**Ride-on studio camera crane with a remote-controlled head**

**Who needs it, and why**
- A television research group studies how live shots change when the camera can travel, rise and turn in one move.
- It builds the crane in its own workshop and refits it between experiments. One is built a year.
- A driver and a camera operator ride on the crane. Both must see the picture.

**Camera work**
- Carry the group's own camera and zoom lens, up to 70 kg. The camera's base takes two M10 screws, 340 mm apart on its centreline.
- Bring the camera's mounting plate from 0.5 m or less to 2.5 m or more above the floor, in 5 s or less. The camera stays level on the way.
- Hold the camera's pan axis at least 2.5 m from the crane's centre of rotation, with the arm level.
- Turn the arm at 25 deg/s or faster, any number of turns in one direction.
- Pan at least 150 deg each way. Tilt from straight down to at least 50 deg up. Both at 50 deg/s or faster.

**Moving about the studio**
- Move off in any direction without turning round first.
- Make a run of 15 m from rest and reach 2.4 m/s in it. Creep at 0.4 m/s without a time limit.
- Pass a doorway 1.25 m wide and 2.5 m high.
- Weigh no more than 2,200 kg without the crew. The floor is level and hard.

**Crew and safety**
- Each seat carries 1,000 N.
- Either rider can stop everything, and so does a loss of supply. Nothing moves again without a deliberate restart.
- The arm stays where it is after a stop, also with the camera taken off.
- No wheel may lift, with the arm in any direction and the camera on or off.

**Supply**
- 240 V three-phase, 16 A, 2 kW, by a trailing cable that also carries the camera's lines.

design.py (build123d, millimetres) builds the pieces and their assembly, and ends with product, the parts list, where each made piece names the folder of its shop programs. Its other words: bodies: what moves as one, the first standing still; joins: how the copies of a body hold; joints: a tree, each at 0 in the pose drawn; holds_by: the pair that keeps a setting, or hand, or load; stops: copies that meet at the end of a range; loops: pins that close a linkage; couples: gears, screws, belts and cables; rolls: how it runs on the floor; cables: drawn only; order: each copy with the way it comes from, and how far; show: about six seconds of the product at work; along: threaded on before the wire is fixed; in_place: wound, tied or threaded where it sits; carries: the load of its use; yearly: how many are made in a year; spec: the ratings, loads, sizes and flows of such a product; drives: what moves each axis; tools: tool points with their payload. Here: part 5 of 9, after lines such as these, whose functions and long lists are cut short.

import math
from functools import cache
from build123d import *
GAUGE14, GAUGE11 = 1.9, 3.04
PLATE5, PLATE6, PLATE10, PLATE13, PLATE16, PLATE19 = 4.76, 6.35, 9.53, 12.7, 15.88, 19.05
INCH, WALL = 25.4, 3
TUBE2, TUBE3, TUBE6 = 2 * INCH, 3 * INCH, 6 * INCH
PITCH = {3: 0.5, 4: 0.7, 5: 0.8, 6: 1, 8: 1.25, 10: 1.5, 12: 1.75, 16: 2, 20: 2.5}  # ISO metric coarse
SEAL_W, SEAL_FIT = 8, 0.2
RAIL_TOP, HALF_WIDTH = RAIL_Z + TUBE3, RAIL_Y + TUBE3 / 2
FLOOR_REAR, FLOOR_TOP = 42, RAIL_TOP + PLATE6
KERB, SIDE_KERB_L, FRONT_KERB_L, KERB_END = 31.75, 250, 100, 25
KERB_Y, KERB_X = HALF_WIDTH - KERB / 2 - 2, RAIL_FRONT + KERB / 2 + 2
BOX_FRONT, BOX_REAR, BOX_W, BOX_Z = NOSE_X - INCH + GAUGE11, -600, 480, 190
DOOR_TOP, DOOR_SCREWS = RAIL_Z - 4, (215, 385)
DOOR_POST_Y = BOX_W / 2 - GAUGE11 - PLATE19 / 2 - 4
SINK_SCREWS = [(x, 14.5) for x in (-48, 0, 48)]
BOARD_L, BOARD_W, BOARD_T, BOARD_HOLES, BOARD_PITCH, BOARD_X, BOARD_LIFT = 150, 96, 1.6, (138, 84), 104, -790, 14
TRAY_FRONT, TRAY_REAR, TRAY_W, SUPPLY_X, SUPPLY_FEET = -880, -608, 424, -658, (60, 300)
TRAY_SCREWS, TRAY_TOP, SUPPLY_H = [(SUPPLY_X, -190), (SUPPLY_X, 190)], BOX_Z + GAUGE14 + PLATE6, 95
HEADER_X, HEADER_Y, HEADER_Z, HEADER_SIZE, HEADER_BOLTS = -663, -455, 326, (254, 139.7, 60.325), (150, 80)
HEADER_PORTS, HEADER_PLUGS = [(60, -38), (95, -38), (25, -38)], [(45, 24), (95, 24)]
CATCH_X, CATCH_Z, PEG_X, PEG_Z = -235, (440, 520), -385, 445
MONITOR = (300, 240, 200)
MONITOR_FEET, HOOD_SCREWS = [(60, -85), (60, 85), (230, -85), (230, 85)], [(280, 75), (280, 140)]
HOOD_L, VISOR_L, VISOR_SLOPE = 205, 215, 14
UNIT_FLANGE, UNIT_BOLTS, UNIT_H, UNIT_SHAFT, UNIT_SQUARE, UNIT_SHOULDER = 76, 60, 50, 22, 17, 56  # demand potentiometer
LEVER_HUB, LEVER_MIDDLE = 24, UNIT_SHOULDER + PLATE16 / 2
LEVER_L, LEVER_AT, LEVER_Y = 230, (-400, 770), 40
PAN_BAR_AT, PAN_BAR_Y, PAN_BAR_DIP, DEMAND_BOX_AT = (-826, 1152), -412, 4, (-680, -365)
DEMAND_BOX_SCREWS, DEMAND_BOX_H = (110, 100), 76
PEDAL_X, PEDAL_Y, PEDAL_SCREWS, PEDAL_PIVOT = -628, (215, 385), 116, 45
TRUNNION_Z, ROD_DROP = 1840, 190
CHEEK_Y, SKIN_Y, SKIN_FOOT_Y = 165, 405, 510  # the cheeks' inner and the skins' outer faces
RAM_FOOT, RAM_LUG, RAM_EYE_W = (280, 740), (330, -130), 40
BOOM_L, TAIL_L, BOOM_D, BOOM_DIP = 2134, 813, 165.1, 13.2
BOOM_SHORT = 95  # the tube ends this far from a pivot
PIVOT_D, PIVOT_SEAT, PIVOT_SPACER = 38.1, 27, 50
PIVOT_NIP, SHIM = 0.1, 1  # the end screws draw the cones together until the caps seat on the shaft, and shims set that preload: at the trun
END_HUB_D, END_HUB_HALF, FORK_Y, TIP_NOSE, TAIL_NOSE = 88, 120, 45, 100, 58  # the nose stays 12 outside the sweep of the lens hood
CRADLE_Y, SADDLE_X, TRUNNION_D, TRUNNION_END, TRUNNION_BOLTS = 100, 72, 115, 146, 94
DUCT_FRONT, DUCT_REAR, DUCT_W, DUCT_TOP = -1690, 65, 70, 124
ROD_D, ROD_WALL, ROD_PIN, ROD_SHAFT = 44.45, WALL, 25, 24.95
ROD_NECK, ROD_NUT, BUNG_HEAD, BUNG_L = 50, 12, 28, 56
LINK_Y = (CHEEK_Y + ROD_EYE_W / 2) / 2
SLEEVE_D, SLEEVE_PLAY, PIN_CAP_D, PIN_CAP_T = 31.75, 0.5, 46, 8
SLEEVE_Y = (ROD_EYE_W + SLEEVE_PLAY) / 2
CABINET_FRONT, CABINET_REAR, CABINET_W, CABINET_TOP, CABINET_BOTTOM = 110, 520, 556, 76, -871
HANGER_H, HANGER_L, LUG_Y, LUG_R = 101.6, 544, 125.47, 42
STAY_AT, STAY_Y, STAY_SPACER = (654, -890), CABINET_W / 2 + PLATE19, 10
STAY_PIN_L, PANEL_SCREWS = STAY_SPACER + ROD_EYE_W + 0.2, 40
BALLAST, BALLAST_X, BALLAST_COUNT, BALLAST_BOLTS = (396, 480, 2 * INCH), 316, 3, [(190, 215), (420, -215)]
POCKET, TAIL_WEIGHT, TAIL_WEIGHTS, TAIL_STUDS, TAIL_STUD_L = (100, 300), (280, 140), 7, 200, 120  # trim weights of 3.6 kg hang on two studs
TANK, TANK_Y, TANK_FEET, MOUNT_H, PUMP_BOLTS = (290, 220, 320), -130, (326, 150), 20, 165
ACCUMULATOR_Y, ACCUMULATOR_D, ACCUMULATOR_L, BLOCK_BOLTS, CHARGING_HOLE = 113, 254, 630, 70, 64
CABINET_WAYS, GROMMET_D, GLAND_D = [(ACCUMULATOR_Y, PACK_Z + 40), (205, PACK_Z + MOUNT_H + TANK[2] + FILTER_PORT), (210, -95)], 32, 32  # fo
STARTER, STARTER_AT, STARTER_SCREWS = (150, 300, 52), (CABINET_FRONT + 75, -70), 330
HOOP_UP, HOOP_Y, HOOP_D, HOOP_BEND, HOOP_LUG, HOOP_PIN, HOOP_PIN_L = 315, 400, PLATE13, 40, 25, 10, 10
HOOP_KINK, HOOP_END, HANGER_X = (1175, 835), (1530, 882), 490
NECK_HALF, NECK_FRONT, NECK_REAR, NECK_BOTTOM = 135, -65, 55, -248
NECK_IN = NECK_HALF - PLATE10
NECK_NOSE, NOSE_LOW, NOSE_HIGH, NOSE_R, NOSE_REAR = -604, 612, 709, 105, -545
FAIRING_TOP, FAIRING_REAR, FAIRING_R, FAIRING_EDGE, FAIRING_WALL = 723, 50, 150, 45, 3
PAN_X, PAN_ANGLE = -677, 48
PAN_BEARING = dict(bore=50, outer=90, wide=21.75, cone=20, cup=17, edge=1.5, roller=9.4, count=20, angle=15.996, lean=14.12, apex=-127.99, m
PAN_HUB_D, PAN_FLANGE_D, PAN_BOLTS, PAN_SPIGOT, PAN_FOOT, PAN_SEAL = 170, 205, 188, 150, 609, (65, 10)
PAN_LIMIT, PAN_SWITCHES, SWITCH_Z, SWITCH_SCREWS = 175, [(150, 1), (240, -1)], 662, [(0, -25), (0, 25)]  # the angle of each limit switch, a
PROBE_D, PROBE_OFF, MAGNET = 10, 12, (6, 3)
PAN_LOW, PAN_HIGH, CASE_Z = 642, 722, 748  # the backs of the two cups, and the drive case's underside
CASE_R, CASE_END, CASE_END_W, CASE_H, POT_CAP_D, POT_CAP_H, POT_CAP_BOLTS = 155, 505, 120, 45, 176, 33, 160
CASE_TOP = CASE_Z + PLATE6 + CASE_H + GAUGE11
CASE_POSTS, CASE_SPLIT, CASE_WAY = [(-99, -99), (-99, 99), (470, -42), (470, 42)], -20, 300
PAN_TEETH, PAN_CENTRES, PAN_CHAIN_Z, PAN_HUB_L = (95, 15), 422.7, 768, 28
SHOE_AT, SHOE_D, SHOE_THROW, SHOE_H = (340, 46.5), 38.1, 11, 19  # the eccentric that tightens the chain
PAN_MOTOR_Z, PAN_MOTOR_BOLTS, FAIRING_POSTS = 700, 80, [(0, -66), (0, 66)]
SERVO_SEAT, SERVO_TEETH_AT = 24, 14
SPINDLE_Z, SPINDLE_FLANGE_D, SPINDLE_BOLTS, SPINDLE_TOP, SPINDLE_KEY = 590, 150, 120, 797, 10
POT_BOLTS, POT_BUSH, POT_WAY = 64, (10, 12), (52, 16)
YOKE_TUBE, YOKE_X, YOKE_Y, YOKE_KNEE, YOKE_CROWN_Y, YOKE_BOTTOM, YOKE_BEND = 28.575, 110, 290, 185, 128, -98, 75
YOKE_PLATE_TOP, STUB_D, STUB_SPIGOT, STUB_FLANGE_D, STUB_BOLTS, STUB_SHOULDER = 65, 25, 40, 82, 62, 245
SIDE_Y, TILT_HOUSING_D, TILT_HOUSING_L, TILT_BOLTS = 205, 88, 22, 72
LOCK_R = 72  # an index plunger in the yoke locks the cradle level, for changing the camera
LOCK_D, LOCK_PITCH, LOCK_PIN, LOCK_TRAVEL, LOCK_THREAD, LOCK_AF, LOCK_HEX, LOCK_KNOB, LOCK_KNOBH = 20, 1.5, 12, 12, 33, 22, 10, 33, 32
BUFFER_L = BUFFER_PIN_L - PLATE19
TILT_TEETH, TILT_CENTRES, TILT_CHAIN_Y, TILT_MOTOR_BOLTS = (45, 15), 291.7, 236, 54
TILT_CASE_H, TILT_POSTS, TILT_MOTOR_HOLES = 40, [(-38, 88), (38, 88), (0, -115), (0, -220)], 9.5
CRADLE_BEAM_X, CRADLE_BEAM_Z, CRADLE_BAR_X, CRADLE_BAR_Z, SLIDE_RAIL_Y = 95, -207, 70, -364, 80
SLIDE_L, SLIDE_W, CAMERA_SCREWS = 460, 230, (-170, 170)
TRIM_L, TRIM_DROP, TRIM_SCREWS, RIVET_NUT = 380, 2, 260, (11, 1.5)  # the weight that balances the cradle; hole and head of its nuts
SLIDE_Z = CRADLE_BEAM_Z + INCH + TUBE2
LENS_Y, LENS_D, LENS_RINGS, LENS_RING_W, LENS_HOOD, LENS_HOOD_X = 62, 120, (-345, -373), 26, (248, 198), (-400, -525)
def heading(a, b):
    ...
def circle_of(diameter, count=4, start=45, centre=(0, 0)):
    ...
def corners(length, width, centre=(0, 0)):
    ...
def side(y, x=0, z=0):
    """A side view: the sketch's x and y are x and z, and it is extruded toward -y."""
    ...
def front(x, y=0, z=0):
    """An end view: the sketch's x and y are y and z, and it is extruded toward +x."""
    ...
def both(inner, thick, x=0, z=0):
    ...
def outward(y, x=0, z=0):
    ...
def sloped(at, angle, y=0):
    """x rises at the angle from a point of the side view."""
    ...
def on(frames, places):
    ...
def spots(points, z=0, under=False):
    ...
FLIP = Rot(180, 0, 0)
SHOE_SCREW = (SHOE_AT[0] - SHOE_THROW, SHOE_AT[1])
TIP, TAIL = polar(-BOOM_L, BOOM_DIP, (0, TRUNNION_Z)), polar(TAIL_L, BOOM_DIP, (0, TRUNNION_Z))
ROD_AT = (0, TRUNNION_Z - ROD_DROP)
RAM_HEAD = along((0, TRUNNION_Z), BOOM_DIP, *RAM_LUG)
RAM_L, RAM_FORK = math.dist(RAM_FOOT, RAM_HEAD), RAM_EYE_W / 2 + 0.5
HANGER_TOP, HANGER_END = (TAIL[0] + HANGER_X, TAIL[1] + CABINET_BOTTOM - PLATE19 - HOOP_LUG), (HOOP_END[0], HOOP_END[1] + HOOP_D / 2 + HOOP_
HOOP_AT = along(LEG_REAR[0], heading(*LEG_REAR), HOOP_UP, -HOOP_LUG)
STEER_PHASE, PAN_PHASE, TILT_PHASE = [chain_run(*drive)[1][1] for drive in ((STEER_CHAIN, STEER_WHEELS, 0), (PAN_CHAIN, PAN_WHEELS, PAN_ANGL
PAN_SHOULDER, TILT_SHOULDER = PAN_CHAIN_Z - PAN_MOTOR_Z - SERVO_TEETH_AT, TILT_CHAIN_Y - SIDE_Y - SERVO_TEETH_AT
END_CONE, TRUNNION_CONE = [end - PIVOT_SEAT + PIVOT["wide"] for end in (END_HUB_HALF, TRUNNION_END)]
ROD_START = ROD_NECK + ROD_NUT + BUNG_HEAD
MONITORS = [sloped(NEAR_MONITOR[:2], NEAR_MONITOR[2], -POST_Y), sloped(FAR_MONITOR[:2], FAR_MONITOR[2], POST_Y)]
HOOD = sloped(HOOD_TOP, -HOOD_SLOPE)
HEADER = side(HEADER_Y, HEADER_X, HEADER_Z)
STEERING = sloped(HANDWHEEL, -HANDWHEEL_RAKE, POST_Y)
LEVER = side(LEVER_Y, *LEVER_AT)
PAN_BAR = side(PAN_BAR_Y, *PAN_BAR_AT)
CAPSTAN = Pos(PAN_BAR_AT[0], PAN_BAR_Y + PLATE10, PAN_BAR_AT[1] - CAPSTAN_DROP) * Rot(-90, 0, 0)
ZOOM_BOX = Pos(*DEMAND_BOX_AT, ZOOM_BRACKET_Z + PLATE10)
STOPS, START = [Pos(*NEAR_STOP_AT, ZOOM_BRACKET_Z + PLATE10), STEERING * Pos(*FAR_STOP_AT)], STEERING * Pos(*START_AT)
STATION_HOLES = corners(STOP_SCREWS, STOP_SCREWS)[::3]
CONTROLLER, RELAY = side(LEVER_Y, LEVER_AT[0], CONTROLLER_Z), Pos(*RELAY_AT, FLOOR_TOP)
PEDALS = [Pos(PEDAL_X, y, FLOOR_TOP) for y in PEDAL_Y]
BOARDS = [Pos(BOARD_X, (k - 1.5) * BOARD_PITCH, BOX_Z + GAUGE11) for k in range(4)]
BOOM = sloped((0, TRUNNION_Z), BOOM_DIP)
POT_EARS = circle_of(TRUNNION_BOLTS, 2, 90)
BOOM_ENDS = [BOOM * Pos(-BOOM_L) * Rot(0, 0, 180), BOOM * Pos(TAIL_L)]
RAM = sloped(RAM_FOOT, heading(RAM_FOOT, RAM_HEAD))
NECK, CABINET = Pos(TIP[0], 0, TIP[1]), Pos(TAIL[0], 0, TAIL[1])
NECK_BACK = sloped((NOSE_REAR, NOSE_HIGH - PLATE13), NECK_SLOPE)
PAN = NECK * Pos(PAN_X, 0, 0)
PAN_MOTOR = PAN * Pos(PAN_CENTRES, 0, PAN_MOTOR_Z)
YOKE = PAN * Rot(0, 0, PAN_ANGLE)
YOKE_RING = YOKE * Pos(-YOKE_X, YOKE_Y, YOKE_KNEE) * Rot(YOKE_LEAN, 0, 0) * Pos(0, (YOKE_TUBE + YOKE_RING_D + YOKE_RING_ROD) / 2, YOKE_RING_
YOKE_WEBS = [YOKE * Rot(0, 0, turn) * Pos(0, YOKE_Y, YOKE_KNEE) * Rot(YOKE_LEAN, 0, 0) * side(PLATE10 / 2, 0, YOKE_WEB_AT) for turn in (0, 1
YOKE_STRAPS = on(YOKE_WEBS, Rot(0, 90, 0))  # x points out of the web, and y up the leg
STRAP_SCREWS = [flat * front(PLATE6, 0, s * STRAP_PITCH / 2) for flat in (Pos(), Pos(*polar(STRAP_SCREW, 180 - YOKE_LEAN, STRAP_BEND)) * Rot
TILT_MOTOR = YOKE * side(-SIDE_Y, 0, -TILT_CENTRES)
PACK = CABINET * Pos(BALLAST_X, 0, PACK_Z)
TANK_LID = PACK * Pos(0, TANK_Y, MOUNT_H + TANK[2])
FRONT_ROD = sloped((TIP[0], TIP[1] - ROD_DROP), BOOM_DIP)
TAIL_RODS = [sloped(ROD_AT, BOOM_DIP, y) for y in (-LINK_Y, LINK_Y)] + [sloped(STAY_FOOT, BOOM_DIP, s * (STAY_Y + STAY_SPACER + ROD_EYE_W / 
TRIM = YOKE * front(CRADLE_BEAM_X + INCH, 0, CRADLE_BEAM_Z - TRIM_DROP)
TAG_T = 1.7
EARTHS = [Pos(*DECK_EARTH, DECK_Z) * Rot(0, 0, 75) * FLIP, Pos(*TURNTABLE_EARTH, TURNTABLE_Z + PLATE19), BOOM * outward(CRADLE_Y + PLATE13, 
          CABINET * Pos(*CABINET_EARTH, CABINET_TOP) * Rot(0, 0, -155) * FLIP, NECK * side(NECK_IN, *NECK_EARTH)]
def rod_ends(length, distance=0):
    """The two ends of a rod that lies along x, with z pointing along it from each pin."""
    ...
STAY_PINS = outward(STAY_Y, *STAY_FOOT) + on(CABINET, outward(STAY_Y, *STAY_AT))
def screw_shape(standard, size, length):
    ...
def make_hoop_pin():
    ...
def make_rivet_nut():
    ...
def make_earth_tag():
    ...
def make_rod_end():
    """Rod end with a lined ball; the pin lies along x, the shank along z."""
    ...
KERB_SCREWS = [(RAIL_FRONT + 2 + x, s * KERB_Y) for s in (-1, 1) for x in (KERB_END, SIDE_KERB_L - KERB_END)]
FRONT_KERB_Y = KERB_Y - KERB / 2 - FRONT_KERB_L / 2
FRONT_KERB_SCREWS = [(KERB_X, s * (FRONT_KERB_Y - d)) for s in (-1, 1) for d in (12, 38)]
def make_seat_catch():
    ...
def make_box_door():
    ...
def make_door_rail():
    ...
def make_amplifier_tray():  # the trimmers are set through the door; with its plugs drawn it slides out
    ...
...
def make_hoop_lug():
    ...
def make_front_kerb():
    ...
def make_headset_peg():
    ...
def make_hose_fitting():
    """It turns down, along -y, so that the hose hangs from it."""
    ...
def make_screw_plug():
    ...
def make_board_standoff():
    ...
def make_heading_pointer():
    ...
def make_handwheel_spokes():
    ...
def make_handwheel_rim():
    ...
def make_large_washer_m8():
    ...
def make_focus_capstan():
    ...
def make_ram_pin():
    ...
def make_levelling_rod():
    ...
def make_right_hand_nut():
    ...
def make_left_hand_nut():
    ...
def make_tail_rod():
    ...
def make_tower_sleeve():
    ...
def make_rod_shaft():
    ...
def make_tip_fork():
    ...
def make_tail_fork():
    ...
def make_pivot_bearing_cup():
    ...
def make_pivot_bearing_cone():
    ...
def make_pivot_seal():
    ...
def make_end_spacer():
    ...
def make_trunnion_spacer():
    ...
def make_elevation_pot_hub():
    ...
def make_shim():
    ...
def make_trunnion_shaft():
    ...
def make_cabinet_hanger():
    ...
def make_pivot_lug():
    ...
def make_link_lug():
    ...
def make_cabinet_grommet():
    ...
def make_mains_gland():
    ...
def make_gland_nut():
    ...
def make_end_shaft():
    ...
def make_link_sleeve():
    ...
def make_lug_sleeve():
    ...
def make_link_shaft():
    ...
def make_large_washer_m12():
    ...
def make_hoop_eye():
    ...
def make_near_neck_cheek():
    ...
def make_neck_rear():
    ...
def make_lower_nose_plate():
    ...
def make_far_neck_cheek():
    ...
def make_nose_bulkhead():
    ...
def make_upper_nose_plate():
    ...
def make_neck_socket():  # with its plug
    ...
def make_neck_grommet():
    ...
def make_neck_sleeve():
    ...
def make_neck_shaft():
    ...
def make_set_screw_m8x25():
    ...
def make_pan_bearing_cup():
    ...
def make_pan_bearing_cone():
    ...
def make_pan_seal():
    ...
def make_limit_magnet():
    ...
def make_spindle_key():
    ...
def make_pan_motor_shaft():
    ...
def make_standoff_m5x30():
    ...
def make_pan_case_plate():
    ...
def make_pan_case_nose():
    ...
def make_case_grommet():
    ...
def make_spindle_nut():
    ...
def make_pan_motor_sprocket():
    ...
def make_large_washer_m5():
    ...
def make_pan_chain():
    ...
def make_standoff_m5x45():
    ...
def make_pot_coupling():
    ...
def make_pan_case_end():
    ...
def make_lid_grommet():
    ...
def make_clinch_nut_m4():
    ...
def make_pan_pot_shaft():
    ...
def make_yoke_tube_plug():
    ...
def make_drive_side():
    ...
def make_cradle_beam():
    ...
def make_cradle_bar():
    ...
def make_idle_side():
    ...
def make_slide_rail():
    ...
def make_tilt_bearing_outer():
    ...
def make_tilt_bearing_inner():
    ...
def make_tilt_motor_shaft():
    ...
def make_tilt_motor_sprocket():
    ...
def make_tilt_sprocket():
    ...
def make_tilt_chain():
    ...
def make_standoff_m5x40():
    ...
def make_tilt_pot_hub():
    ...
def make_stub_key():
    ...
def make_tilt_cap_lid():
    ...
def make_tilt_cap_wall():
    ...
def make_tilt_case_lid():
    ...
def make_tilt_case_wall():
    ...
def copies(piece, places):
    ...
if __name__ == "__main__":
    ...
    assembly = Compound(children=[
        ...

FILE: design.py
        *copies(make_front_kerb(), [Pos(KERB_X, s * FRONT_KERB_Y, FLOOR_TOP) * Rot(0, 0, 90 * s) for s in (-1, 1)]),  # Front kerb
        *copies(screw_shape("ISO7380", 6, 45), spots(KERB_SCREWS + FRONT_KERB_SCREWS, FLOOR_TOP + KERB)),  # Button screw M6x45
        *copies(make_seat_catch(), [side(-HALF_WIDTH, CATCH_X, sum(CATCH_Z) / 2), Rot(0, 0, 180) * side(-HALF_WIDTH, -CATCH_X, sum(CATCH_Z) / 2)]),  # Seat catch
        *copies(screw_shape("ISO7380", 5, 8), [place for z in CATCH_Z for place in outward(HALF_WIDTH + 2, CATCH_X, z)]),  # Button screw M5x8
        *copies(make_headset_peg(), outward(HALF_WIDTH, PEG_X, PEG_Z)),  # Headset peg
        HEADER * make_oil_header(),  # Oil header-1
        *copies(make_hose_fitting(), on(HEADER, spots(HEADER_PORTS, HEADER_SIZE[2]))),  # Hose fitting
        *copies(make_screw_plug(), on(HEADER, spots(HEADER_PLUGS, HEADER_SIZE[2]) + GALLERIES + [GALLERY_LINK])),  # Screw plug
        *copies(screw_shape("ISO4762", 8, 20), on(HEADER, spots(corners(*HEADER_BOLTS), -PLATE6, True))),  # Cap screw M8x20
        Pos(0, 0, BOX_Z + GAUGE14) * make_amplifier_tray(),  # Amplifier tray-1
        *copies(make_board_standoff(), on(BOARDS, spots(corners(*BOARD_HOLES)))),  # Board standoff
        *copies(make_servo_amplifier(), on(BOARDS, [Pos(0, 0, BOARD_LIFT)])),  # Servo amplifier
        *copies(make_heat_sink(), on(BOARDS, [Pos(0, 0, BOARD_LIFT + BOARD_T)])),  # Heat sink
        *copies(screw_shape("ISO7045", 3, 6), on(BOARDS, spots(SINK_SCREWS, BOARD_LIFT, True))),  # Pan screw M3x6
        *copies(screw_shape("ISO7045", 3, 6), on(BOARDS, spots(corners(*BOARD_HOLES), BOARD_LIFT + BOARD_T))),  # Pan screw M3x6
        Pos(SUPPLY_X, 0, TRAY_TOP) * make_power_supply(),  # Power supply-1
        *copies(screw_shape("ISO4762", 4, 8), spots(corners(*SUPPLY_FEET, (SUPPLY_X, 0)), TRAY_TOP + 3)),  # Cap screw M4x8
        *copies(screw_shape("ISO7380", 5, 8), spots(TRAY_SCREWS, BOX_Z, True)),  # Button screw M5x8
        front(BOX_FRONT - GAUGE11, 0, BOX_Z) * make_box_door(),  # Box door-1
        front(BOX_FRONT - GAUGE11, 0, BOX_Z + 75) * FLIP * make_blanking_plug(),  # Blanking plug-3
        front(BOX_FRONT, 0, BOX_Z + 75) * make_entry_nut(),  # Entry nut-4
        front(BOX_FRONT - GAUGE11, 0, DOOR_SCREWS[1]) * FLIP * make_door_rail(),  # Door rail-1
        *copies(screw_shape("ISO7380", 6, 20), [front(BOX_FRONT - GAUGE11 - PLATE6 * (z > DOOR_SCREWS[0]), s * DOOR_POST_Y, z) * FLIP for s in (-1, 1) for z in DOOR_SCREWS]),  # Button screw M6x20
        STEERING * make_demand_unit(),  # Demand unit-1
        STEERING * make_demand_shaft(),  # Demand shaft-1
        *copies(screw_shape("ISO4762", 5, 12), on(STEERING, spots(corners(UNIT_BOLTS, UNIT_BOLTS), 6))),  # Cap screw M5x12
        STEERING * Pos(0, 0, UNIT_SHOULDER) * make_heading_pointer(),  # Heading pointer-1
        STEERING * Pos(0, 0, UNIT_SHOULDER + GAUGE11) * Rot(0, 0, 180) * make_handwheel_spokes(),  # Handwheel spokes-1
        STEERING * Pos(0, 0, UNIT_SHOULDER + GAUGE11 + PLATE13 / 2) * make_handwheel_rim(),  # Handwheel rim-1
        STEERING * Pos(0, 0, UNIT_SHOULDER + GAUGE11 + PLATE13) * make_large_washer_m8(),  # Large washer M8-1
        STEERING * Pos(0, 0, UNIT_SHOULDER + GAUGE11 + PLATE13 + 3) * screw_shape("ISO7380", 8, 20),  # Button screw M8x20-1
        LEVER * make_demand_unit(),  # Demand unit-2
        LEVER * Rot(0, 0, 90) * make_demand_shaft(),  # Demand shaft-2
        *copies(screw_shape("ISO4762", 5, 12), on(LEVER, spots(corners(UNIT_BOLTS, UNIT_BOLTS), 6))),  # Cap screw M5x12
        LEVER * Rot(0, 0, 90) * Pos(0, 0, UNIT_SHOULDER) * make_control_lever(),  # Control lever-1
        LEVER * Rot(0, 0, 90) * Pos(0, 0, UNIT_SHOULDER + PLATE16) * make_large_washer_m8(),  # Large washer M8-2
        LEVER * Rot(0, 0, 90) * Pos(0, 0, UNIT_SHOULDER + PLATE16 + 3) * screw_shape("ISO7380", 8, 20),  # Button screw M8x20-2
        LEVER * Rot(0, 0, 90) * front(LEVER_L, 0, LEVER_MIDDLE) * make_slew_knob_body(),  # Slew knob body-1
        LEVER * Rot(0, 0, 90) * front(LEVER_L, 0, LEVER_MIDDLE) * make_slew_knob(),  # Slew knob-1
        PAN_BAR * make_demand_unit(),  # Demand unit-3
        PAN_BAR * Rot(0, 0, -PAN_BAR_DIP) * make_demand_shaft(),  # Demand shaft-3
        *copies(screw_shape("ISO4762", 5, 12), on(PAN_BAR, spots(corners(UNIT_BOLTS, UNIT_BOLTS), 6))),  # Cap screw M5x12
        PAN_BAR * Rot(0, 0, -PAN_BAR_DIP) * Pos(0, 0, UNIT_SHOULDER) * make_control_lever(),  # Control lever-2
        PAN_BAR * Rot(0, 0, -PAN_BAR_DIP) * Pos(0, 0, UNIT_SHOULDER + PLATE16) * make_large_washer_m8(),  # Large washer M8-3
        PAN_BAR * Rot(0, 0, -PAN_BAR_DIP) * Pos(0, 0, UNIT_SHOULDER + PLATE16 + 3) * screw_shape("ISO7380", 8, 20),  # Button screw M8x20-3
        PAN_BAR * Rot(0, 0, -PAN_BAR_DIP) * front(LEVER_L, 0, LEVER_MIDDLE) * make_pan_bar_grip(),  # Pan bar grip-1
        CAPSTAN * make_demand_unit(),  # Demand unit-4
        CAPSTAN * make_demand_shaft(),  # Demand shaft-4
        *copies(screw_shape("ISO4762", 5, 12), on(CAPSTAN, spots(corners(UNIT_BOLTS, UNIT_BOLTS), 6))),  # Cap screw M5x12
        CAPSTAN * Pos(0, 0, UNIT_SHOULDER) * make_focus_capstan(),  # Focus capstan-1
        CAPSTAN * Pos(0, 0, UNIT_SHOULDER + PLATE16) * make_large_washer_m8(),  # Large washer M8-4
        CAPSTAN * Pos(0, 0, UNIT_SHOULDER + PLATE16 + 3) * screw_shape("ISO7380", 8, 20),  # Button screw M8x20-4
        ZOOM_BOX * make_zoom_box(),  # Zoom box-1
        *copies(screw_shape("ISO4762", 6, 20), on(ZOOM_BOX, spots(corners(*DEMAND_BOX_SCREWS), -PLATE10, True))),  # Cap screw M6x20
        *copies(make_stop_button(), STOPS),  # Stop button
        START * make_start_button(),  # Start button-1
        CONTROLLER * make_drive_controller(),  # Drive controller-1
        *copies(screw_shape("ISO4762", 5, 20), on([STOPS[0], CONTROLLER], spots(STATION_HOLES, -PLATE10, True))),  # Cap screw M5x20
        *copies(screw_shape("ISO4762", 5, 20), on([STOPS[1], START], spots(STATION_HOLES, -PLATE6, True))),  # Cap screw M5x20
        *copies(make_pedal_base(), PEDALS),  # Pedal base
        *copies(make_pedal_treadle(), on(PEDALS, [Pos(0, 0, PEDAL_PIVOT)])),  # Pedal treadle
        *copies(screw_shape("ISO7380", 6, 12), on(PEDALS, spots([(0, -PEDAL_SCREWS / 2), (0, PEDAL_SCREWS / 2)], 6))),  # Button screw M6x12
        *copies(make_monitor(), MONITORS),  # Monitor
        *copies(screw_shape("ISO4762", 6, 16), on(MONITORS, spots(MONITOR_FEET[::2], -GAUGE11, True))),  # Cap screw M6x16
        *copies(screw_shape("ISO4762", 6, 16), on(MONITORS, spots(MONITOR_FEET[1::2], -GAUGE11, True))),  # Cap screw M6x16
        MONITORS[0] * HOOD * make_hood(),  # Near hood-1
        MONITORS[0] * HOOD * side(MONITOR[1] / 2 + GAUGE14) * make_hood_side(),  # Near hood side-1
        MONITORS[0] * HOOD * sloped((HOOD_L + 2, -2), VISOR_SLOPE) * make_visor(),  # Visor-1
        MONITORS[1] * HOOD * make_hood(),  # Far hood-1
        MONITORS[1] * HOOD * side(MONITOR[1] / 2 + GAUGE14) * make_hood_side(),  # Far hood side-1
        MONITORS[1] * side(MONITOR[1] / 2 + GAUGE14 + GAUGE11) * make_script_holder(),  # Script holder-1
        *copies(screw_shape("ISO7380", 5, 10), on(MONITORS, [place for x, z in HOOD_SCREWS for place in outward(MONITOR[1] / 2 + GAUGE14, x, z)])),  # Button screw M5x10
        RAM * make_ram_barrel(),  # Ram barrel-1
        RAM * make_ram_rod(),  # Ram rod-1
        side(0, *RAM_FOOT) * make_ram_pin(),  # Ram pin-1
        *copies(make_pin_cap(), outward(RAM_FORK + PLATE13, *RAM_FOOT)),  # Pin cap
        *copies(screw_shape("ISO7380", 10, 25), outward(RAM_FORK + PLATE13 + PIN_CAP_T, *RAM_FOOT)),  # Button screw M10x25
        *copies(make_levelling_rod(), on(FRONT_ROD, [front(ROD_START)])),  # Levelling rod
        *copies(make_bung(), on(FRONT_ROD, rod_ends(BOOM_L, ROD_NECK + ROD_NUT)[0])),  # Right-hand bung
        *copies(make_right_hand_nut(), on(FRONT_ROD, rod_ends(BOOM_L, ROD_NECK)[0])),  # Right-hand nut
        *copies(make_rod_end(), on(FRONT_ROD, rod_ends(BOOM_L)[0])),  # Right-hand rod end
        *copies(make_bung(), on(FRONT_ROD, rod_ends(BOOM_L, ROD_NECK + ROD_NUT)[1])),  # Left-hand bung
        *copies(make_left_hand_nut(), on(FRONT_ROD, rod_ends(BOOM_L, ROD_NECK)[1])),  # Left-hand nut
        *copies(make_rod_end(), on(FRONT_ROD, rod_ends(BOOM_L)[1])),  # Left-hand rod end
        *copies(make_tail_rod(), on(TAIL_RODS[:2], [front(ROD_START)])),  # Tail rod
        *copies(make_bung(), on(TAIL_RODS[:2], rod_ends(TAIL_L, ROD_NECK + ROD_NUT)[0])),  # Right-hand bung
        *copies(make_right_hand_nut(), on(TAIL_RODS[:2], rod_ends(TAIL_L, ROD_NECK)[0])),  # Right-hand nut
        *copies(make_rod_end(), on(TAIL_RODS[:2], rod_ends(TAIL_L)[0])),  # Right-hand rod end
        *copies(make_bung(), on(TAIL_RODS[:2], rod_ends(TAIL_L, ROD_NECK + ROD_NUT)[1])),  # Left-hand bung
        *copies(make_left_hand_nut(), on(TAIL_RODS[:2], rod_ends(TAIL_L, ROD_NECK)[1])),  # Left-hand nut
        *copies(make_rod_end(), on(TAIL_RODS[:2], rod_ends(TAIL_L)[1])),  # Left-hand rod end
        *copies(make_tower_sleeve(), outward(SLEEVE_Y, *ROD_AT) + outward(LINK_Y + SLEEVE_Y, *ROD_AT)),  # Tower sleeve
        side(0, *ROD_AT) * make_rod_shaft(),  # Rod shaft-1
        *copies(make_pin_cap(), outward(SKIN_Y, *ROD_AT)),  # Pin cap
        *copies(screw_shape("ISO7380", 10, 25), outward(SKIN_Y + PIN_CAP_T, *ROD_AT)),  # Button screw M10x25
        BOOM * front(0) * make_boom_tube(),  # Boom tube-1
        *copies(make_boom_saddle(), [BOOM * front(s * SADDLE_X - PLATE13 / 2) for s in (-1, 1)]),  # Boom saddle
        *copies(make_trunnion_plate(), on(BOOM, both(CRADLE_Y, PLATE13))),  # Trunnion plate
        *copies(make_ram_lug(), on(BOOM, both(RAM_FORK, PLATE13, *RAM_LUG))),  # Ram lug
        BOOM * front(DUCT_FRONT) * make_cable_duct(),  # Cable duct-1
        *copies(make_boom_end(), [end * front(-BOOM_SHORT) for end in BOOM_ENDS]),  # Boom end
        *copies(make_tip_fork(), on(BOOM_ENDS[0], both(FORK_Y, PLATE13))),  # Tip fork
        *copies(make_tail_fork(), on(BOOM_ENDS[1], both(FORK_Y, PLATE13))),  # Tail fork
        *copies(make_boom_hub(), on(BOOM_ENDS, [side(0)])),  # Boom hub
        BOOM_ENDS[0] * side(FORK_Y) * make_boom_nose(),  # Boom nose-1
        *copies(make_trunnion_housing(), on(BOOM, outward(CRADLE_Y + PLATE13))),  # Trunnion housing
        *copies(screw_shape("ISO4762", 8, 45), on(on(BOOM, outward(TRUNNION_END)), spots(circle_of(TRUNNION_BOLTS)))),  # Cap screw M8x45
        *copies(make_pivot_bearing_cup(), on(BOOM, outward(TRUNNION_END - PIVOT_SEAT)) + on(BOOM_ENDS, outward(END_HUB_HALF - PIVOT_SEAT))),  # Pivot bearing cup
        *copies(make_pivot_bearing_cone(), on(BOOM, outward(TRUNNION_END - PIVOT_SEAT)) + on(BOOM_ENDS, outward(END_HUB_HALF - PIVOT_SEAT))),  # Pivot bearing cone
        *copies(make_pivot_seal(), on(BOOM, outward(TRUNNION_END - SEAL_W))[:1] + on(BOOM_ENDS, outward(END_HUB_HALF - SEAL_W))),  # Pivot seal
        *copies(make_end_spacer(), on(BOOM_ENDS, outward(END_CONE))),  # End spacer
        *copies(make_trunnion_spacer(), on(BOOM, outward(TRUNNION_CONE))[:1]),  # Trunnion spacer
        *copies(make_elevation_pot(), on(BOOM, outward(TRUNNION_END))[1:]),  # Elevation pot
        *copies(make_elevation_pot_hub(), on(BOOM, outward(TRUNNION_CONE))[1:]),  # Elevation pot hub
        *copies(screw_shape("ISO4762", 4, 10), on(on(BOOM, outward(TRUNNION_END))[1], spots(POT_EARS, 3))),  # Cap screw M4x10
        *copies(make_shim(), on(BOOM, outward(SKIN_Y)) + on(BOOM_ENDS, outward(NECK_IN - SHIM))),  # Shim
        EARTHS[2] * make_earth_tag(),  # Earth tag-3
        EARTHS[2] * Pos(0, 0, TAG_T) * screw_shape("ISO4762", 5, 8),  # Cap screw M5x8-3
        side(0, 0, TRUNNION_Z) * make_trunnion_shaft(),  # Trunnion shaft-1
        *copies(make_pin_cap(), outward(SKIN_Y + SHIM, 0, TRUNNION_Z)),  # Pin cap
        *copies(screw_shape("ISO7380", 10, 25), outward(SKIN_Y + SHIM + PIN_CAP_T, 0, TRUNNION_Z)),  # Button screw M10x25
        side(0, *RAM_HEAD) * make_ram_pin(),  # Ram pin-2
        *copies(make_pin_cap(), outward(RAM_FORK + PLATE13, *RAM_HEAD)),  # Pin cap
        *copies(screw_shape("ISO7380", 10, 25), outward(RAM_FORK + PLATE13 + PIN_CAP_T, *RAM_HEAD)),  # Button screw M10x25
        CABINET * Pos(0, 0, CABINET_BOTTOM - PLATE19) * make_cabinet_base(),  # Cabinet base-1
        CABINET * Pos(0, 0, CABINET_BOTTOM) * make_cabinet_shell(),  # Cabinet shell-1
        *copies(make_cabinet_post(), on(CABINET, spots(CABINET_POSTS, CABINET_BOTTOM))),  # Cabinet post
        *copies(make_hanger_post(), [CABINET * Pos(CABINET_FRONT + GAUGE11 + INCH, s * PANEL_Y, CABINET_BOTTOM) for s in (-1, 1)]),  # Hanger post
        CABINET * Pos(0, 0, CABINET_TOP) * make_cabinet_lid(),  # Cabinet lid-1
        *copies(screw_shape("ISO4762", 12, 25), on(CABINET, spots(CABINET_POSTS, CABINET_TOP + PLATE6))),  # Cap screw M12x25
        *copies(make_cabinet_hanger(), [CABINET * side(HANGER_L / 2, CABINET_FRONT - INCH / 2, z) for z in (0, -ROD_DROP)]),  # Cabinet hanger
        *copies(make_pivot_lug(), on(CABINET, both(LUG_Y, PLATE19))),  # Pivot lug
        *copies(make_link_lug(), on(CABINET, both(LUG_Y, PLATE19, 0, -ROD_DROP))),  # Link lug
        *copies(make_stay_arm(), on(CABINET, both(STAY_Y - PLATE19, PLATE19, *STAY_AT))),  # Stay arm
        side(PLATE13 + HOOP_PIN_L / 2, *HANGER_TOP) * Rot(0, 0, 180) * make_hoop_lug(),  # Hoop lug-3
        *copies(make_cabinet_grommet(), [CABINET * front(CABINET_FRONT + GAUGE11, y, z) * FLIP for y, z in CABINET_WAYS[:2]]),  # Cabinet grommet
        CABINET * front(CABINET_FRONT, *CABINET_WAYS[2]) * FLIP * make_mains_gland(),  # Mains gland-1
        CABINET * front(CABINET_FRONT + GAUGE11, *CABINET_WAYS[2]) * make_gland_nut(),  # Gland nut-1
        EARTHS[3] * make_earth_tag(),  # Earth tag-4
        EARTHS[3] * Pos(0, 0, TAG_T) * screw_shape("ISO4762", 5, 8),  # Cap screw M5x8-4
        *copies(make_ballast_plate(), [CABINET * Pos(BALLAST_X, 0, CABINET_BOTTOM + k * BALLAST[2]) for k in range(BALLAST_COUNT)]),  # Ballast plate
        PACK * Pos(0, 0, -PLATE19) * make_pack_plate(),  # Pack plate-1
        *copies(make_rubber_mount(), on(PACK, spots(corners(*TANK_FEET, (0, TANK_Y))))),  # Rubber mount
        TANK_LID * make_oil_tank(),  # Oil tank-1
        *copies(screw_shape("ISO4762", 8, 12), on(PACK, spots(corners(*TANK_FEET, (0, TANK_Y)), MOUNT_H + 4))),  # Cap screw M8x12
        TANK_LID * make_pump_motor(),  # Pump motor-1
        *copies(screw_shape("ISO4017", 10, 25), [TANK_LID * Rot(0, 0, 90 * k) * Pos(PUMP_BOLTS / 2, 0, 10) for k in range(4)]),  # Hex bolt M10x25
        PACK * Pos(0, ACCUMULATOR_Y) * make_safety_block(),  # Safety block-1
        *copies(screw_shape("ISO4762", 8, 20), on(PACK, spots(corners(BLOCK_BOLTS, BLOCK_BOLTS, (0, ACCUMULATOR_Y)), 12))),  # Cap screw M8x20
        TANK_LID * make_accumulator_collar(),  # Accumulator collar-1
        *copies(screw_shape("ISO4762", 8, 20), on(TANK_LID, spots(COLLAR_SCREWS, PLATE6))),  # Cap screw M8x20
        PACK * Pos(0, ACCUMULATOR_Y, 70) * make_accumulator(),  # Accumulator-1
        *copies(screw_shape("ISO4017", 16, 200), on(CABINET, spots(BALLAST_BOLTS, CABINET_BOTTOM - PLATE19, True))),  # Hex bolt M16x200
        *copies(make_tail_stud(), on(TAIL_STACK, spots(circle_of(TAIL_STUDS, 2, 0), TAIL_STUD_L - 17))),  # Tail stud
        *copies(make_tail_weight(), [TAIL_STACK * Pos(0, 0, k * PLATE13) for k in range(TAIL_WEIGHTS)]),  # Tail weight
        *copies(make_nut_m12(), on(TAIL_STACK, spots(circle_of(TAIL_STUDS, 2, 0), TAIL_WEIGHTS * PLATE13))),  # Nut M12
        CABINET * Pos(BALLAST_X, ACCUMULATOR_Y, CABINET_TOP) * make_lid_plug(),  # Lid plug-1
        *copies(make_cabinet_door(), [CABINET * front(CABINET_REAR, 0, CABINET_BOTTOM + (k + 0.5) * PANEL_H) for k in range(2)]),  # Cabinet door
        *copies(screw_shape("ISO7380", 6, 12), [CABINET * front(CABINET_REAR + GAUGE14, y, CABINET_BOTTOM + (k + 0.5) * PANEL_H + z) for k in range(2) for y, z in PANEL_HOLES]),  # Button screw M6x12
        CABINET * Pos(*STARTER_AT, CABINET_TOP + PLATE6) * make_pump_starter(),  # Pump starter-1
        *copies(screw_shape("ISO7380", 6, 10), on(CABINET, spots([(STARTER_AT[0], STARTER_AT[1] + s * STARTER_SCREWS / 2) for s in (-1, 1)], CABINET_TOP + PLATE6 + 3))),  # Button screw M6x10
        CABINET * side(0) * make_end_shaft(),  # End shaft-1
        *copies(make_pin_cap(), outward(LUG_Y + PLATE19, *TAIL)),  # Pin cap
        *copies(screw_shape("ISO7380", 10, 25), outward(LUG_Y + PLATE19 + PIN_CAP_T, *TAIL)),  # Button screw M10x25
        CABINET * side(LINK_Y - SLEEVE_Y, 0, -ROD_DROP) * make_link_sleeve(),  # Link sleeve-1
        *copies(make_lug_sleeve(), on(CABINET, outward(LINK_Y + SLEEVE_Y, 0, -ROD_DROP))),  # Lug sleeve

        CABINET * side(0, 0, -ROD_DROP) * make_link_shaft(),  # Link shaft-1
        *copies(make_pin_cap(), outward(LUG_Y + PLATE19, TAIL[0], TAIL[1] - ROD_DROP)),  # Pin cap
        *copies(screw_shape("ISO7380", 10, 25), outward(LUG_Y + PLATE19 + PIN_CAP_T, TAIL[0], TAIL[1] - ROD_DROP)),  # Button screw M10x25
        *copies(make_stay_pin(), STAY_PINS),  # Stay pin
        *copies(make_tail_rod(), on(TAIL_RODS[2:], [front(ROD_START)])),  # Tail rod
        *copies(make_bung(), on(TAIL_RODS[2:], rod_ends(TAIL_L, ROD_NECK + ROD_NUT)[0])),  # Right-hand bung
        *copies(make_right_hand_nut(), on(TAIL_RODS[2:], rod_ends(TAIL_L, ROD_NECK)[0])),  # Right-hand nut
        *copies(make_rod_end(), on(TAIL_RODS[2:], rod_ends(TAIL_L)[0])),  # Right-hand rod end
        *copies(make_bung(), on(TAIL_RODS[2:], rod_ends(TAIL_L, ROD_NECK + ROD_NUT)[1])),  # Left-hand bung
        *copies(make_left_hand_nut(), on(TAIL_RODS[2:], rod_ends(TAIL_L, ROD_NECK)[1])),  # Left-hand nut
        *copies(make_rod_end(), on(TAIL_RODS[2:], rod_ends(TAIL_L)[1])),  # Left-hand rod end
        *copies(make_large_washer_m12(), on(STAY_PINS, [Pos(0, 0, STAY_PIN_L)])),  # Large washer M12
        *copies(screw_shape("ISO4017", 12, 60), on(STAY_PINS, [Pos(0, 0, STAY_PIN_L + 3)])),  # Hex bolt M12x60
        Pos() * make_guard_hoop(),  # Guard hoop-1
        *copies(make_hoop_eye(), on(both(HOOP_Y - PLATE10 / 2, PLATE10, *HOOP_AT), [Rot(0, 0, heading(HOOP_AT, HOOP_KINK) + 90)])),  # Hoop eye
        side(PLATE13 + HOOP_PIN_L / 2, *HANGER_END) * make_hoop_lug(),  # Hoop lug-4
        side(PLATE10 / 2, *HANGER_TOP) * Rot(0, 0, heading(HANGER_TOP, HANGER_END)) * make_hoop_hanger(),  # Hoop hanger-1
        *copies(make_hoop_pin(), outward(HOOP_Y + HOOP_PIN_L / 2, *HOOP_AT) + [side(-HOOP_PIN_L / 2, *at) for at in (HANGER_TOP, HANGER_END)]),  # Hoop pin
        *copies(make_near_neck_cheek(), on(NECK, both(NECK_IN, PLATE10))[:1]),  # Near neck cheek
        *copies(make_rod_pad(), on(NECK, both(NECK_IN - PLATE19, PLATE19, 0, -ROD_DROP))[:1]),  # Rod pad
        NECK * side(NECK_IN) * make_neck_arch(),  # Neck arch-1
        NECK * front(NECK_REAR - 10, 0, 315) * make_neck_rear(),  # Neck rear-1
        PAN * Pos(0, 0, NOSE_LOW + 2) * make_lower_nose_plate(),  # Lower nose plate-1
        *copies(make_far_neck_cheek(), on(NECK, both(NECK_IN, PLATE10))[1:]),  # Far neck cheek
        *copies(make_rod_pad(), on(NECK, both(NECK_IN - PLATE19, PLATE19, 0, -ROD_DROP))[1:]),  # Rod pad
        NECK * front(PAN_X + PAN_HUB_D / 2 + 16, 0, (NOSE_HIGH + NOSE_LOW + 2) / 2) * make_nose_bulkhead(),  # Nose bulkhead-1
        PAN * Pos(0, 0, NOSE_HIGH - PLATE13) * make_upper_nose_plate(),  # Upper nose plate-1
        NECK * NECK_BACK * make_neck_back(),  # Neck back-1
        PAN_MOTOR * Pos(0, 0, -10) * make_pan_motor_bracket(),  # Pan motor bracket-1
        *copies(make_neck_socket(), [NECK * outward(NECK_HALF, *at)[1] for at in NECK_WAYS]),  # Neck socket
        NECK * outward(NECK_IN, *SIGNAL_WAY)[1] * make_neck_grommet(),  # Neck grommet-1
        EARTHS[4] * make_earth_tag(),  # Earth tag-5
        EARTHS[4] * Pos(0, 0, TAG_T) * screw_shape("ISO4762", 5, 8),  # Cap screw M5x8-5
        NECK * side(0) * make_end_shaft(),  # End shaft-2
        *copies(make_tip_cap(), TIP_CAPS),  # Tip cap
        *copies(screw_shape("ISO4762", 8, 16), on(TIP_CAPS, spots(TIP_CAP_SCREWS, 8))),  # Cap screw M8x16
        *copies(screw_shape("ISO4017", 10, 25), on(NECK, outward(NECK_HALF + 18))),  # Hex bolt M10x25
        *copies(make_neck_sleeve(), on(NECK, outward(SLEEVE_Y, 0, -ROD_DROP))),  # Neck sleeve
        NECK * side(0, 0, -ROD_DROP) * make_neck_shaft(),  # Neck shaft-1
        *copies(make_set_screw_m8x25(), [NECK * front(-ROD_SHAFT / 2 - 25, s * (NECK_IN - PLATE19 / 2), -ROD_DROP) * FLIP for s in (-1, 1)]),  # Set screw M8x25
        PAN * make_pan_hub(),  # Pan hub-1
        *copies(make_pan_bearing_cup(), on(PAN, [Pos(0, 0, PAN_LOW) * FLIP, Pos(0, 0, PAN_HIGH)])),  # Pan bearing cup
        *copies(make_pan_bearing_cone(), on(PAN, [Pos(0, 0, PAN_LOW) * FLIP, Pos(0, 0, PAN_HIGH)])),  # Pan bearing cone
        PAN * Pos(0, 0, PAN_FOOT + PAN_SEAL[1]) * FLIP * make_pan_seal(),  # Pan seal-1
        *copies(make_limit_switch(), on(PAN, HUB_FITTINGS)),  # Limit switch
        *copies(screw_shape("ISO4762", 6, 20), on(on(PAN, HUB_FITTINGS), spots(SWITCH_SCREWS, 8))),  # Cap screw M6x20
        YOKE * make_pan_spindle(),  # Pan spindle-1
        *copies(make_limit_magnet(), on(YOKE, on(MAGNETS, [Pos(0, 0, -MAGNET[1] - 0.3)]))),  # Limit magnet
        YOKE * Pos(PAN_BEARING["bore"] / 2 - 5, 0, SPINDLE_KEY_Z) * make_spindle_key(),  # Spindle key-1
        PAN_MOTOR * make_pan_motor(),  # Pan motor-1
        PAN_MOTOR * Rot(0, 0, PAN_PHASE) * make_pan_motor_shaft(),  # Pan motor shaft-1
        *copies(screw_shape("ISO4762", 6, 20), on(PAN_MOTOR, spots(corners(PAN_MOTOR_BOLTS, PAN_MOTOR_BOLTS)))),  # Cap screw M6x20
        *copies(make_standoff_m5x30(), on(PAN_MOTOR, spots(FAIRING_POSTS, -10))),  # Standoff M5x30
        NECK * NECK_BACK * Pos(0, 0, PLATE6) * make_fairing(),  # Fairing-1
        *copies(screw_shape("ISO7380", 5, 10), on(PAN_MOTOR, spots(FAIRING_POSTS, FAIRING_TOP - PAN_MOTOR_Z))),  # Button screw M5x10
        PAN * Pos(0, 0, CASE_Z) * make_pan_case_plate(),  # Pan case plate-1
        PAN * Pos(0, 0, CASE_Z) * make_pan_case_nose(),  # Pan case nose-1
        PAN * Pos(CASE_WAY, 0, CASE_Z) * make_case_grommet(),  # Case grommet-2
        *copies(screw_shape("ISO4762", 6, 55), on(PAN, spots(circle_of(PAN_BOLTS, 6, 30), CASE_Z + PLATE6))),  # Cap screw M6x55
        YOKE * Pos(0, 0, SPROCKET_SEAT) * make_pan_sprocket(),  # Pan sprocket-1
        *copies(make_spindle_nut(), [YOKE * Pos(0, 0, SPROCKET_SEAT + PAN_HUB_L + 11 * k) for k in range(2)]),  # Spindle nut
        PAN_MOTOR * Rot(0, 0, PAN_PHASE) * Pos(0, 0, PAN_SHOULDER) * make_pan_motor_sprocket(),  # Pan motor sprocket-1
        PAN_MOTOR * Rot(0, 0, PAN_PHASE) * Pos(0, 0, PAN_SHOULDER + SERVO_SEAT) * make_large_washer_m5(),  # Large washer M5-1
        PAN_MOTOR * Rot(0, 0, PAN_PHASE) * Pos(0, 0, PAN_SHOULDER + SERVO_SEAT + 2) * screw_shape("ISO4762", 5, 12),  # Cap screw M5x12-17
        PAN * Pos(0, 0, PAN_CHAIN_Z) * make_pan_chain(),  # Pan chain-1
        PAN * Pos(*SHOE_AT, CASE_Z + PLATE6) * make_chain_shoe(),  # Chain shoe-1
        PAN * Pos(*SHOE_SCREW, CASE_Z + PLATE6 + SHOE_H) * screw_shape("ISO4762", 6, 25),  # Cap screw M6x25-1
        *copies(make_standoff_m5x45(), on(PAN, spots(CASE_POSTS, CASE_Z + PLATE6))),  # Standoff M5x45
        YOKE * Pos(0, 0, SPINDLE_TOP - POT_BUSH[1]) * make_pot_coupling(),  # Pot coupling-1
        PAN * Pos(0, 0, CASE_TOP - GAUGE11) * make_pan_case_lid(),  # Pan case lid-1
        PAN * Pos(0, 0, CASE_Z + PLATE6) * make_pan_case_wall(),  # Pan case wall-1
        PAN * front(CASE_END - GAUGE14 - 0.5, 0, CASE_Z + PLATE6 + CASE_H / 2) * make_pan_case_end(),  # Pan case end-1
        PAN * Pos(POT_WAY[0], 0, CASE_TOP - GAUGE11) * make_lid_grommet(),  # Lid grommet-1
        *copies(make_clinch_nut_m4(), on(PAN, spots(circle_of(POT_BOLTS, 2, 90), CASE_TOP - GAUGE11, True))),  # Clinch nut M4
        *copies(make_clinch_nut_m5(), on(PAN, spots(circle_of(POT_CAP_BOLTS, 3, 0), CASE_TOP - GAUGE11, True))),  # Clinch nut M5
        *copies(screw_shape("ISO7380", 5, 10), on(PAN, spots(CASE_POSTS, CASE_TOP))),  # Button screw M5x10
        PAN * Pos(0, 0, CASE_TOP) * make_pan_pot(),  # Pan pot-1
        YOKE * Pos(0, 0, CASE_TOP + 0.95) * make_pan_pot_shaft(),  # Pan pot shaft-1
        *copies(screw_shape("ISO4762", 4, 8), on(PAN, spots(circle_of(POT_BOLTS, 2, 90), CASE_TOP + 3))),  # Cap screw M4x8
        PAN * Pos(0, 0, CASE_TOP) * make_pot_cap(),  # Pot cap-1
        *copies(screw_shape("ISO7380", 5, 40), on(PAN, spots(circle_of(POT_CAP_BOLTS, 3, 0), CASE_TOP + POT_CAP_H))),  # Button screw M5x40
        YOKE * Pos(0, 0, SPINDLE_Z - PLATE13) * make_yoke_crown(),  # Yoke crown-1
        *copies(make_yoke_tube(), [YOKE * Pos(s * YOKE_X) for s in (-1, 1)]),  # Yoke tube
        *copies(make_yoke_web(), YOKE_WEBS),  # Yoke web
        *copies(make_yoke_strap(), YOKE_STRAPS),  # Yoke strap
        *copies(screw_shape("ISO4762", 8, 16), on(YOKE_STRAPS, STRAP_SCREWS)),  # Cap screw M8x16
        YOKE_RING * make_yoke_ring(),  # Yoke ring-1
        YOKE * side(PLATE19 - STUB_Y) * make_yoke_plate(),  # Yoke plate-1
        YOKE * side(STUB_Y) * make_lock_plate(),  # Lock plate-1
        *copies(make_tilt_buffer(), BUFFERS),  # Tilt buffer
        *copies(make_buffer_pin(), on(BUFFERS, [Pos(0, 0, BUFFER_L)])),  # Buffer pin
        *copies(make_large_washer_m12(), BUFFER_WASHERS),  # Large washer M12
        *copies(make_buffer_nut(), on(BUFFER_WASHERS, [Pos(0, 0, 3)])),  # Buffer nut
        LOCK * make_lock_body(),  # Lock body-1
        LOCK * Pos(0, 0, LOCK_TRAVEL) * make_lock_plunger(),  # Lock plunger-1
        *copies(make_yoke_tube_plug(), on(YOKE, spots(corners(2 * YOKE_X, 2 * YOKE_Y), YOKE_BOTTOM, True))),  # Yoke tube plug
        *copies(screw_shape("ISO4762", 10, 25), on(YOKE, spots(circle_of(SPINDLE_BOLTS), SPINDLE_Z - PLATE13, True))),  # Cap screw M10x25
        *copies(make_drive_side(), on(YOKE, both(SIDE_Y, PLATE10))[:1]),  # Drive side
        YOKE * side(SIDE_Y, -CRADLE_BEAM_X, CRADLE_BEAM_Z) * make_cradle_beam(),  # Cradle beam-1
        YOKE * side(0, CRADLE_BEAM_X, CRADLE_BEAM_Z) * make_trim_beam(),  # Trim beam-1
        *copies(make_cradle_bar(), [YOKE * side(SIDE_Y, s * CRADLE_BAR_X, CRADLE_BAR_Z) for s in (-1, 1)]),  # Cradle bar
        *copies(make_idle_side(), on(YOKE, both(SIDE_Y, PLATE10))[1:]),  # Idle side
        YOKE * outward(SIDE_Y + PLATE10, 0, -LOCK_R)[1] * make_stop_post(),  # Stop post-1
        *copies(make_slide_rail(), [YOKE * front(20 - SLIDE_L / 2, s * SLIDE_RAIL_Y, SLIDE_Z - INCH) for s in (-1, 1)]),  # Slide rail
        YOKE * Pos(0, 0, SLIDE_Z) * make_camera_slide(),  # Camera slide-1
        *copies(make_rivet_nut(), on(TRIM, spots(circle_of(TRIM_SCREWS, 2, 0)))),  # Rivet nut
        *copies(make_tilt_housing(), on(YOKE, on(outward(SIDE_Y), [FLIP]))),  # Tilt housing
        *copies(make_tilt_bearing_outer(), on(YOKE, outward(TILT_BEARING_Y))),  # Tilt bearing outer
        *copies(make_tilt_bearing_inner(), on(YOKE, outward(TILT_BEARING_Y))),  # Tilt bearing inner
        *copies(screw_shape("ISO4762", 6, 30), on(on(YOKE, on(outward(SIDE_Y), [FLIP])), spots(circle_of(TILT_BOLTS), TILT_HOUSING_L))),  # Cap screw M6x30
        TILT_MOTOR * make_tilt_motor(),  # Tilt motor-1
        TILT_MOTOR * Rot(0, 0, TILT_PHASE) * make_tilt_motor_shaft(),  # Tilt motor shaft-1
        *copies(make_large_washer_m5(), on(TILT_MOTOR, spots(circle_of(TILT_MOTOR_BOLTS), PLATE10))),  # Large washer M5
        *copies(screw_shape("ISO4017", 5, 20), on(TILT_MOTOR, spots(circle_of(TILT_MOTOR_BOLTS), PLATE10 + 2))),  # Hex bolt M5x20
        TILT_MOTOR * Rot(0, 0, TILT_PHASE) * Pos(0, 0, TILT_SHOULDER) * make_tilt_motor_sprocket(),  # Tilt motor sprocket-1
        TILT_MOTOR * Rot(0, 0, TILT_PHASE) * Pos(0, 0, TILT_SHOULDER + SERVO_SEAT) * make_large_washer_m5(),  # Large washer M5-6
        TILT_MOTOR * Rot(0, 0, TILT_PHASE) * Pos(0, 0, TILT_SHOULDER + SERVO_SEAT + 2) * screw_shape("ISO4762", 5, 12),  # Cap screw M5x12-18
        *copies(make_tilt_sprocket(), on(YOKE, on(outward(STUB_SHOULDER), [FLIP]))[:1]),  # Tilt sprocket
        YOKE * side(-TILT_CHAIN_Y) * make_tilt_chain(),  # Tilt chain-1
        *copies(make_standoff_m5x40(), on(YOKE * side(-SIDE_Y - PLATE10), spots(TILT_POSTS))),  # Standoff M5x40
        *copies(make_tilt_pot(), on(YOKE, outward(SIDE_Y + PLATE10))[1:]),  # Tilt pot
        *copies(make_tilt_pot_hub(), on(YOKE, on(outward(STUB_SHOULDER), [FLIP]))[1:]),  # Tilt pot hub
        *copies(screw_shape("ISO4762", 4, 10), on(on(YOKE, outward(SIDE_Y + PLATE10))[1], spots(circle_of(TILT_BOLTS, 2, 90), 3))),  # Cap screw M4x10
        *copies(make_stub_shaft(), on(YOKE, on(outward(STUB_Y), [FLIP]))),  # Stub shaft
        *copies(make_stub_key(), on(on(YOKE, on(outward(STUB_Y), [FLIP])), [Pos(STUB_D / 2 - 4, 0, STUB_KEY_AT)])),  # Stub key
        *copies(screw_shape("ISO4762", 6, 25), on(on(YOKE, on(outward(STUB_Y), [FLIP])), spots(circle_of(STUB_BOLTS), -10, True))),  # Cap screw M6x25
        *copies(make_large_washer_m10(), on(YOKE, on(outward(TILT_BEARING_Y), [FLIP]))),  # Large washer M10
        *copies(screw_shape("ISO4762", 10, 20), on(YOKE, on(outward(TILT_BEARING_Y - 2.5), [FLIP]))),  # Cap screw M10x20
        YOKE * side(-SIDE_Y - PLATE10 - TILT_CASE_H) * make_tilt_cap_lid(),  # Tilt cap lid-1
        *copies(make_tilt_cap_wall(), on(YOKE * side(-SIDE_Y - PLATE10), [Pos(), Pos(0, 0, TILT_CASE_H) * Rot(0, 180, 0)])),  # Tilt cap wall
        YOKE * side(-SIDE_Y - PLATE10 - TILT_CASE_H) * make_tilt_case_lid(),  # Tilt case lid-1
        *copies(make_tilt_case_wall(), on(YOKE * side(-SIDE_Y - PLATE10), [Pos(), Pos(0, 0, TILT_CASE_H) * Rot(0, 180, 0)])),  # Tilt case wall
        *copies(screw_shape("ISO7380", 5, 10), on(YOKE * side(-SIDE_Y - PLATE10 - TILT_CASE_H - GAUGE14), spots(TILT_POSTS))),  # Button screw M5x10
        YOKE * make_camera(),  # Camera-1
        YOKE * Pos(0, LENS_Y) * make_zoom_lens(),  # Zoom lens-1
        *copies(make_lens_ring(), [YOKE * front(x, LENS_Y) for x in LENS_RINGS]),  # Lens ring
        YOKE * front(LENS_HOOD_X[0], LENS_Y) * make_lens_glass(),  # Lens glass-1
        YOKE * Pos(0, LENS_Y) * make_lens_hood(),  # Lens hood-1
        *copies(screw_shape("ISO4017", 10, 35), on(YOKE, spots([(x, 0) for x in CAMERA_SCREWS], SLIDE_Z, True))),  # Hex bolt M10x35
        TRIM * Pos(0, 0, RIVET_NUT[1]) * make_trim_weight(),  # Trim weight-1
        *copies(screw_shape("ISO4762", 8, 70), on(TRIM, spots(circle_of(TRIM_SCREWS, 2, 0), RIVET_NUT[1] + TUBE2))),  # Cap screw M8x70
    ])


def spot(place, x=0, y=0, z=0):
    return list((place * Pos(x, y, z)).position)


def way(place, x=0, y=0, z=1):
    return list((place * Pos(x, y, z)).position - place.position)


def pin(point, y=0):
    return [point[0], y, point[1]]


def hinge(name, on, at, axis, limits=None, moves=None, **more):
    return {"name": name, "type": "hinge", "on": on, "moves": moves or name, "at": at, "axis": axis, **({"range": limits} if limits else {}), **more}


def thread(male, d, pitch, start, end, **more):
    return {"male": male, "d": d, "pitch": pitch, "from": start, "to": end, **more}


def sunk(d, depth, places):
    """A bought unit's tapped holes, down from each place."""
    return [thread(False, d, PITCH[d], spot(place), spot(place, z=-depth)) for place in places]


def each(name, first, last):
    return [f"{name}-{k}" for k in range(first, last + 1)]


def via(place, *points):
    return [spot(place, *point) for point in points]
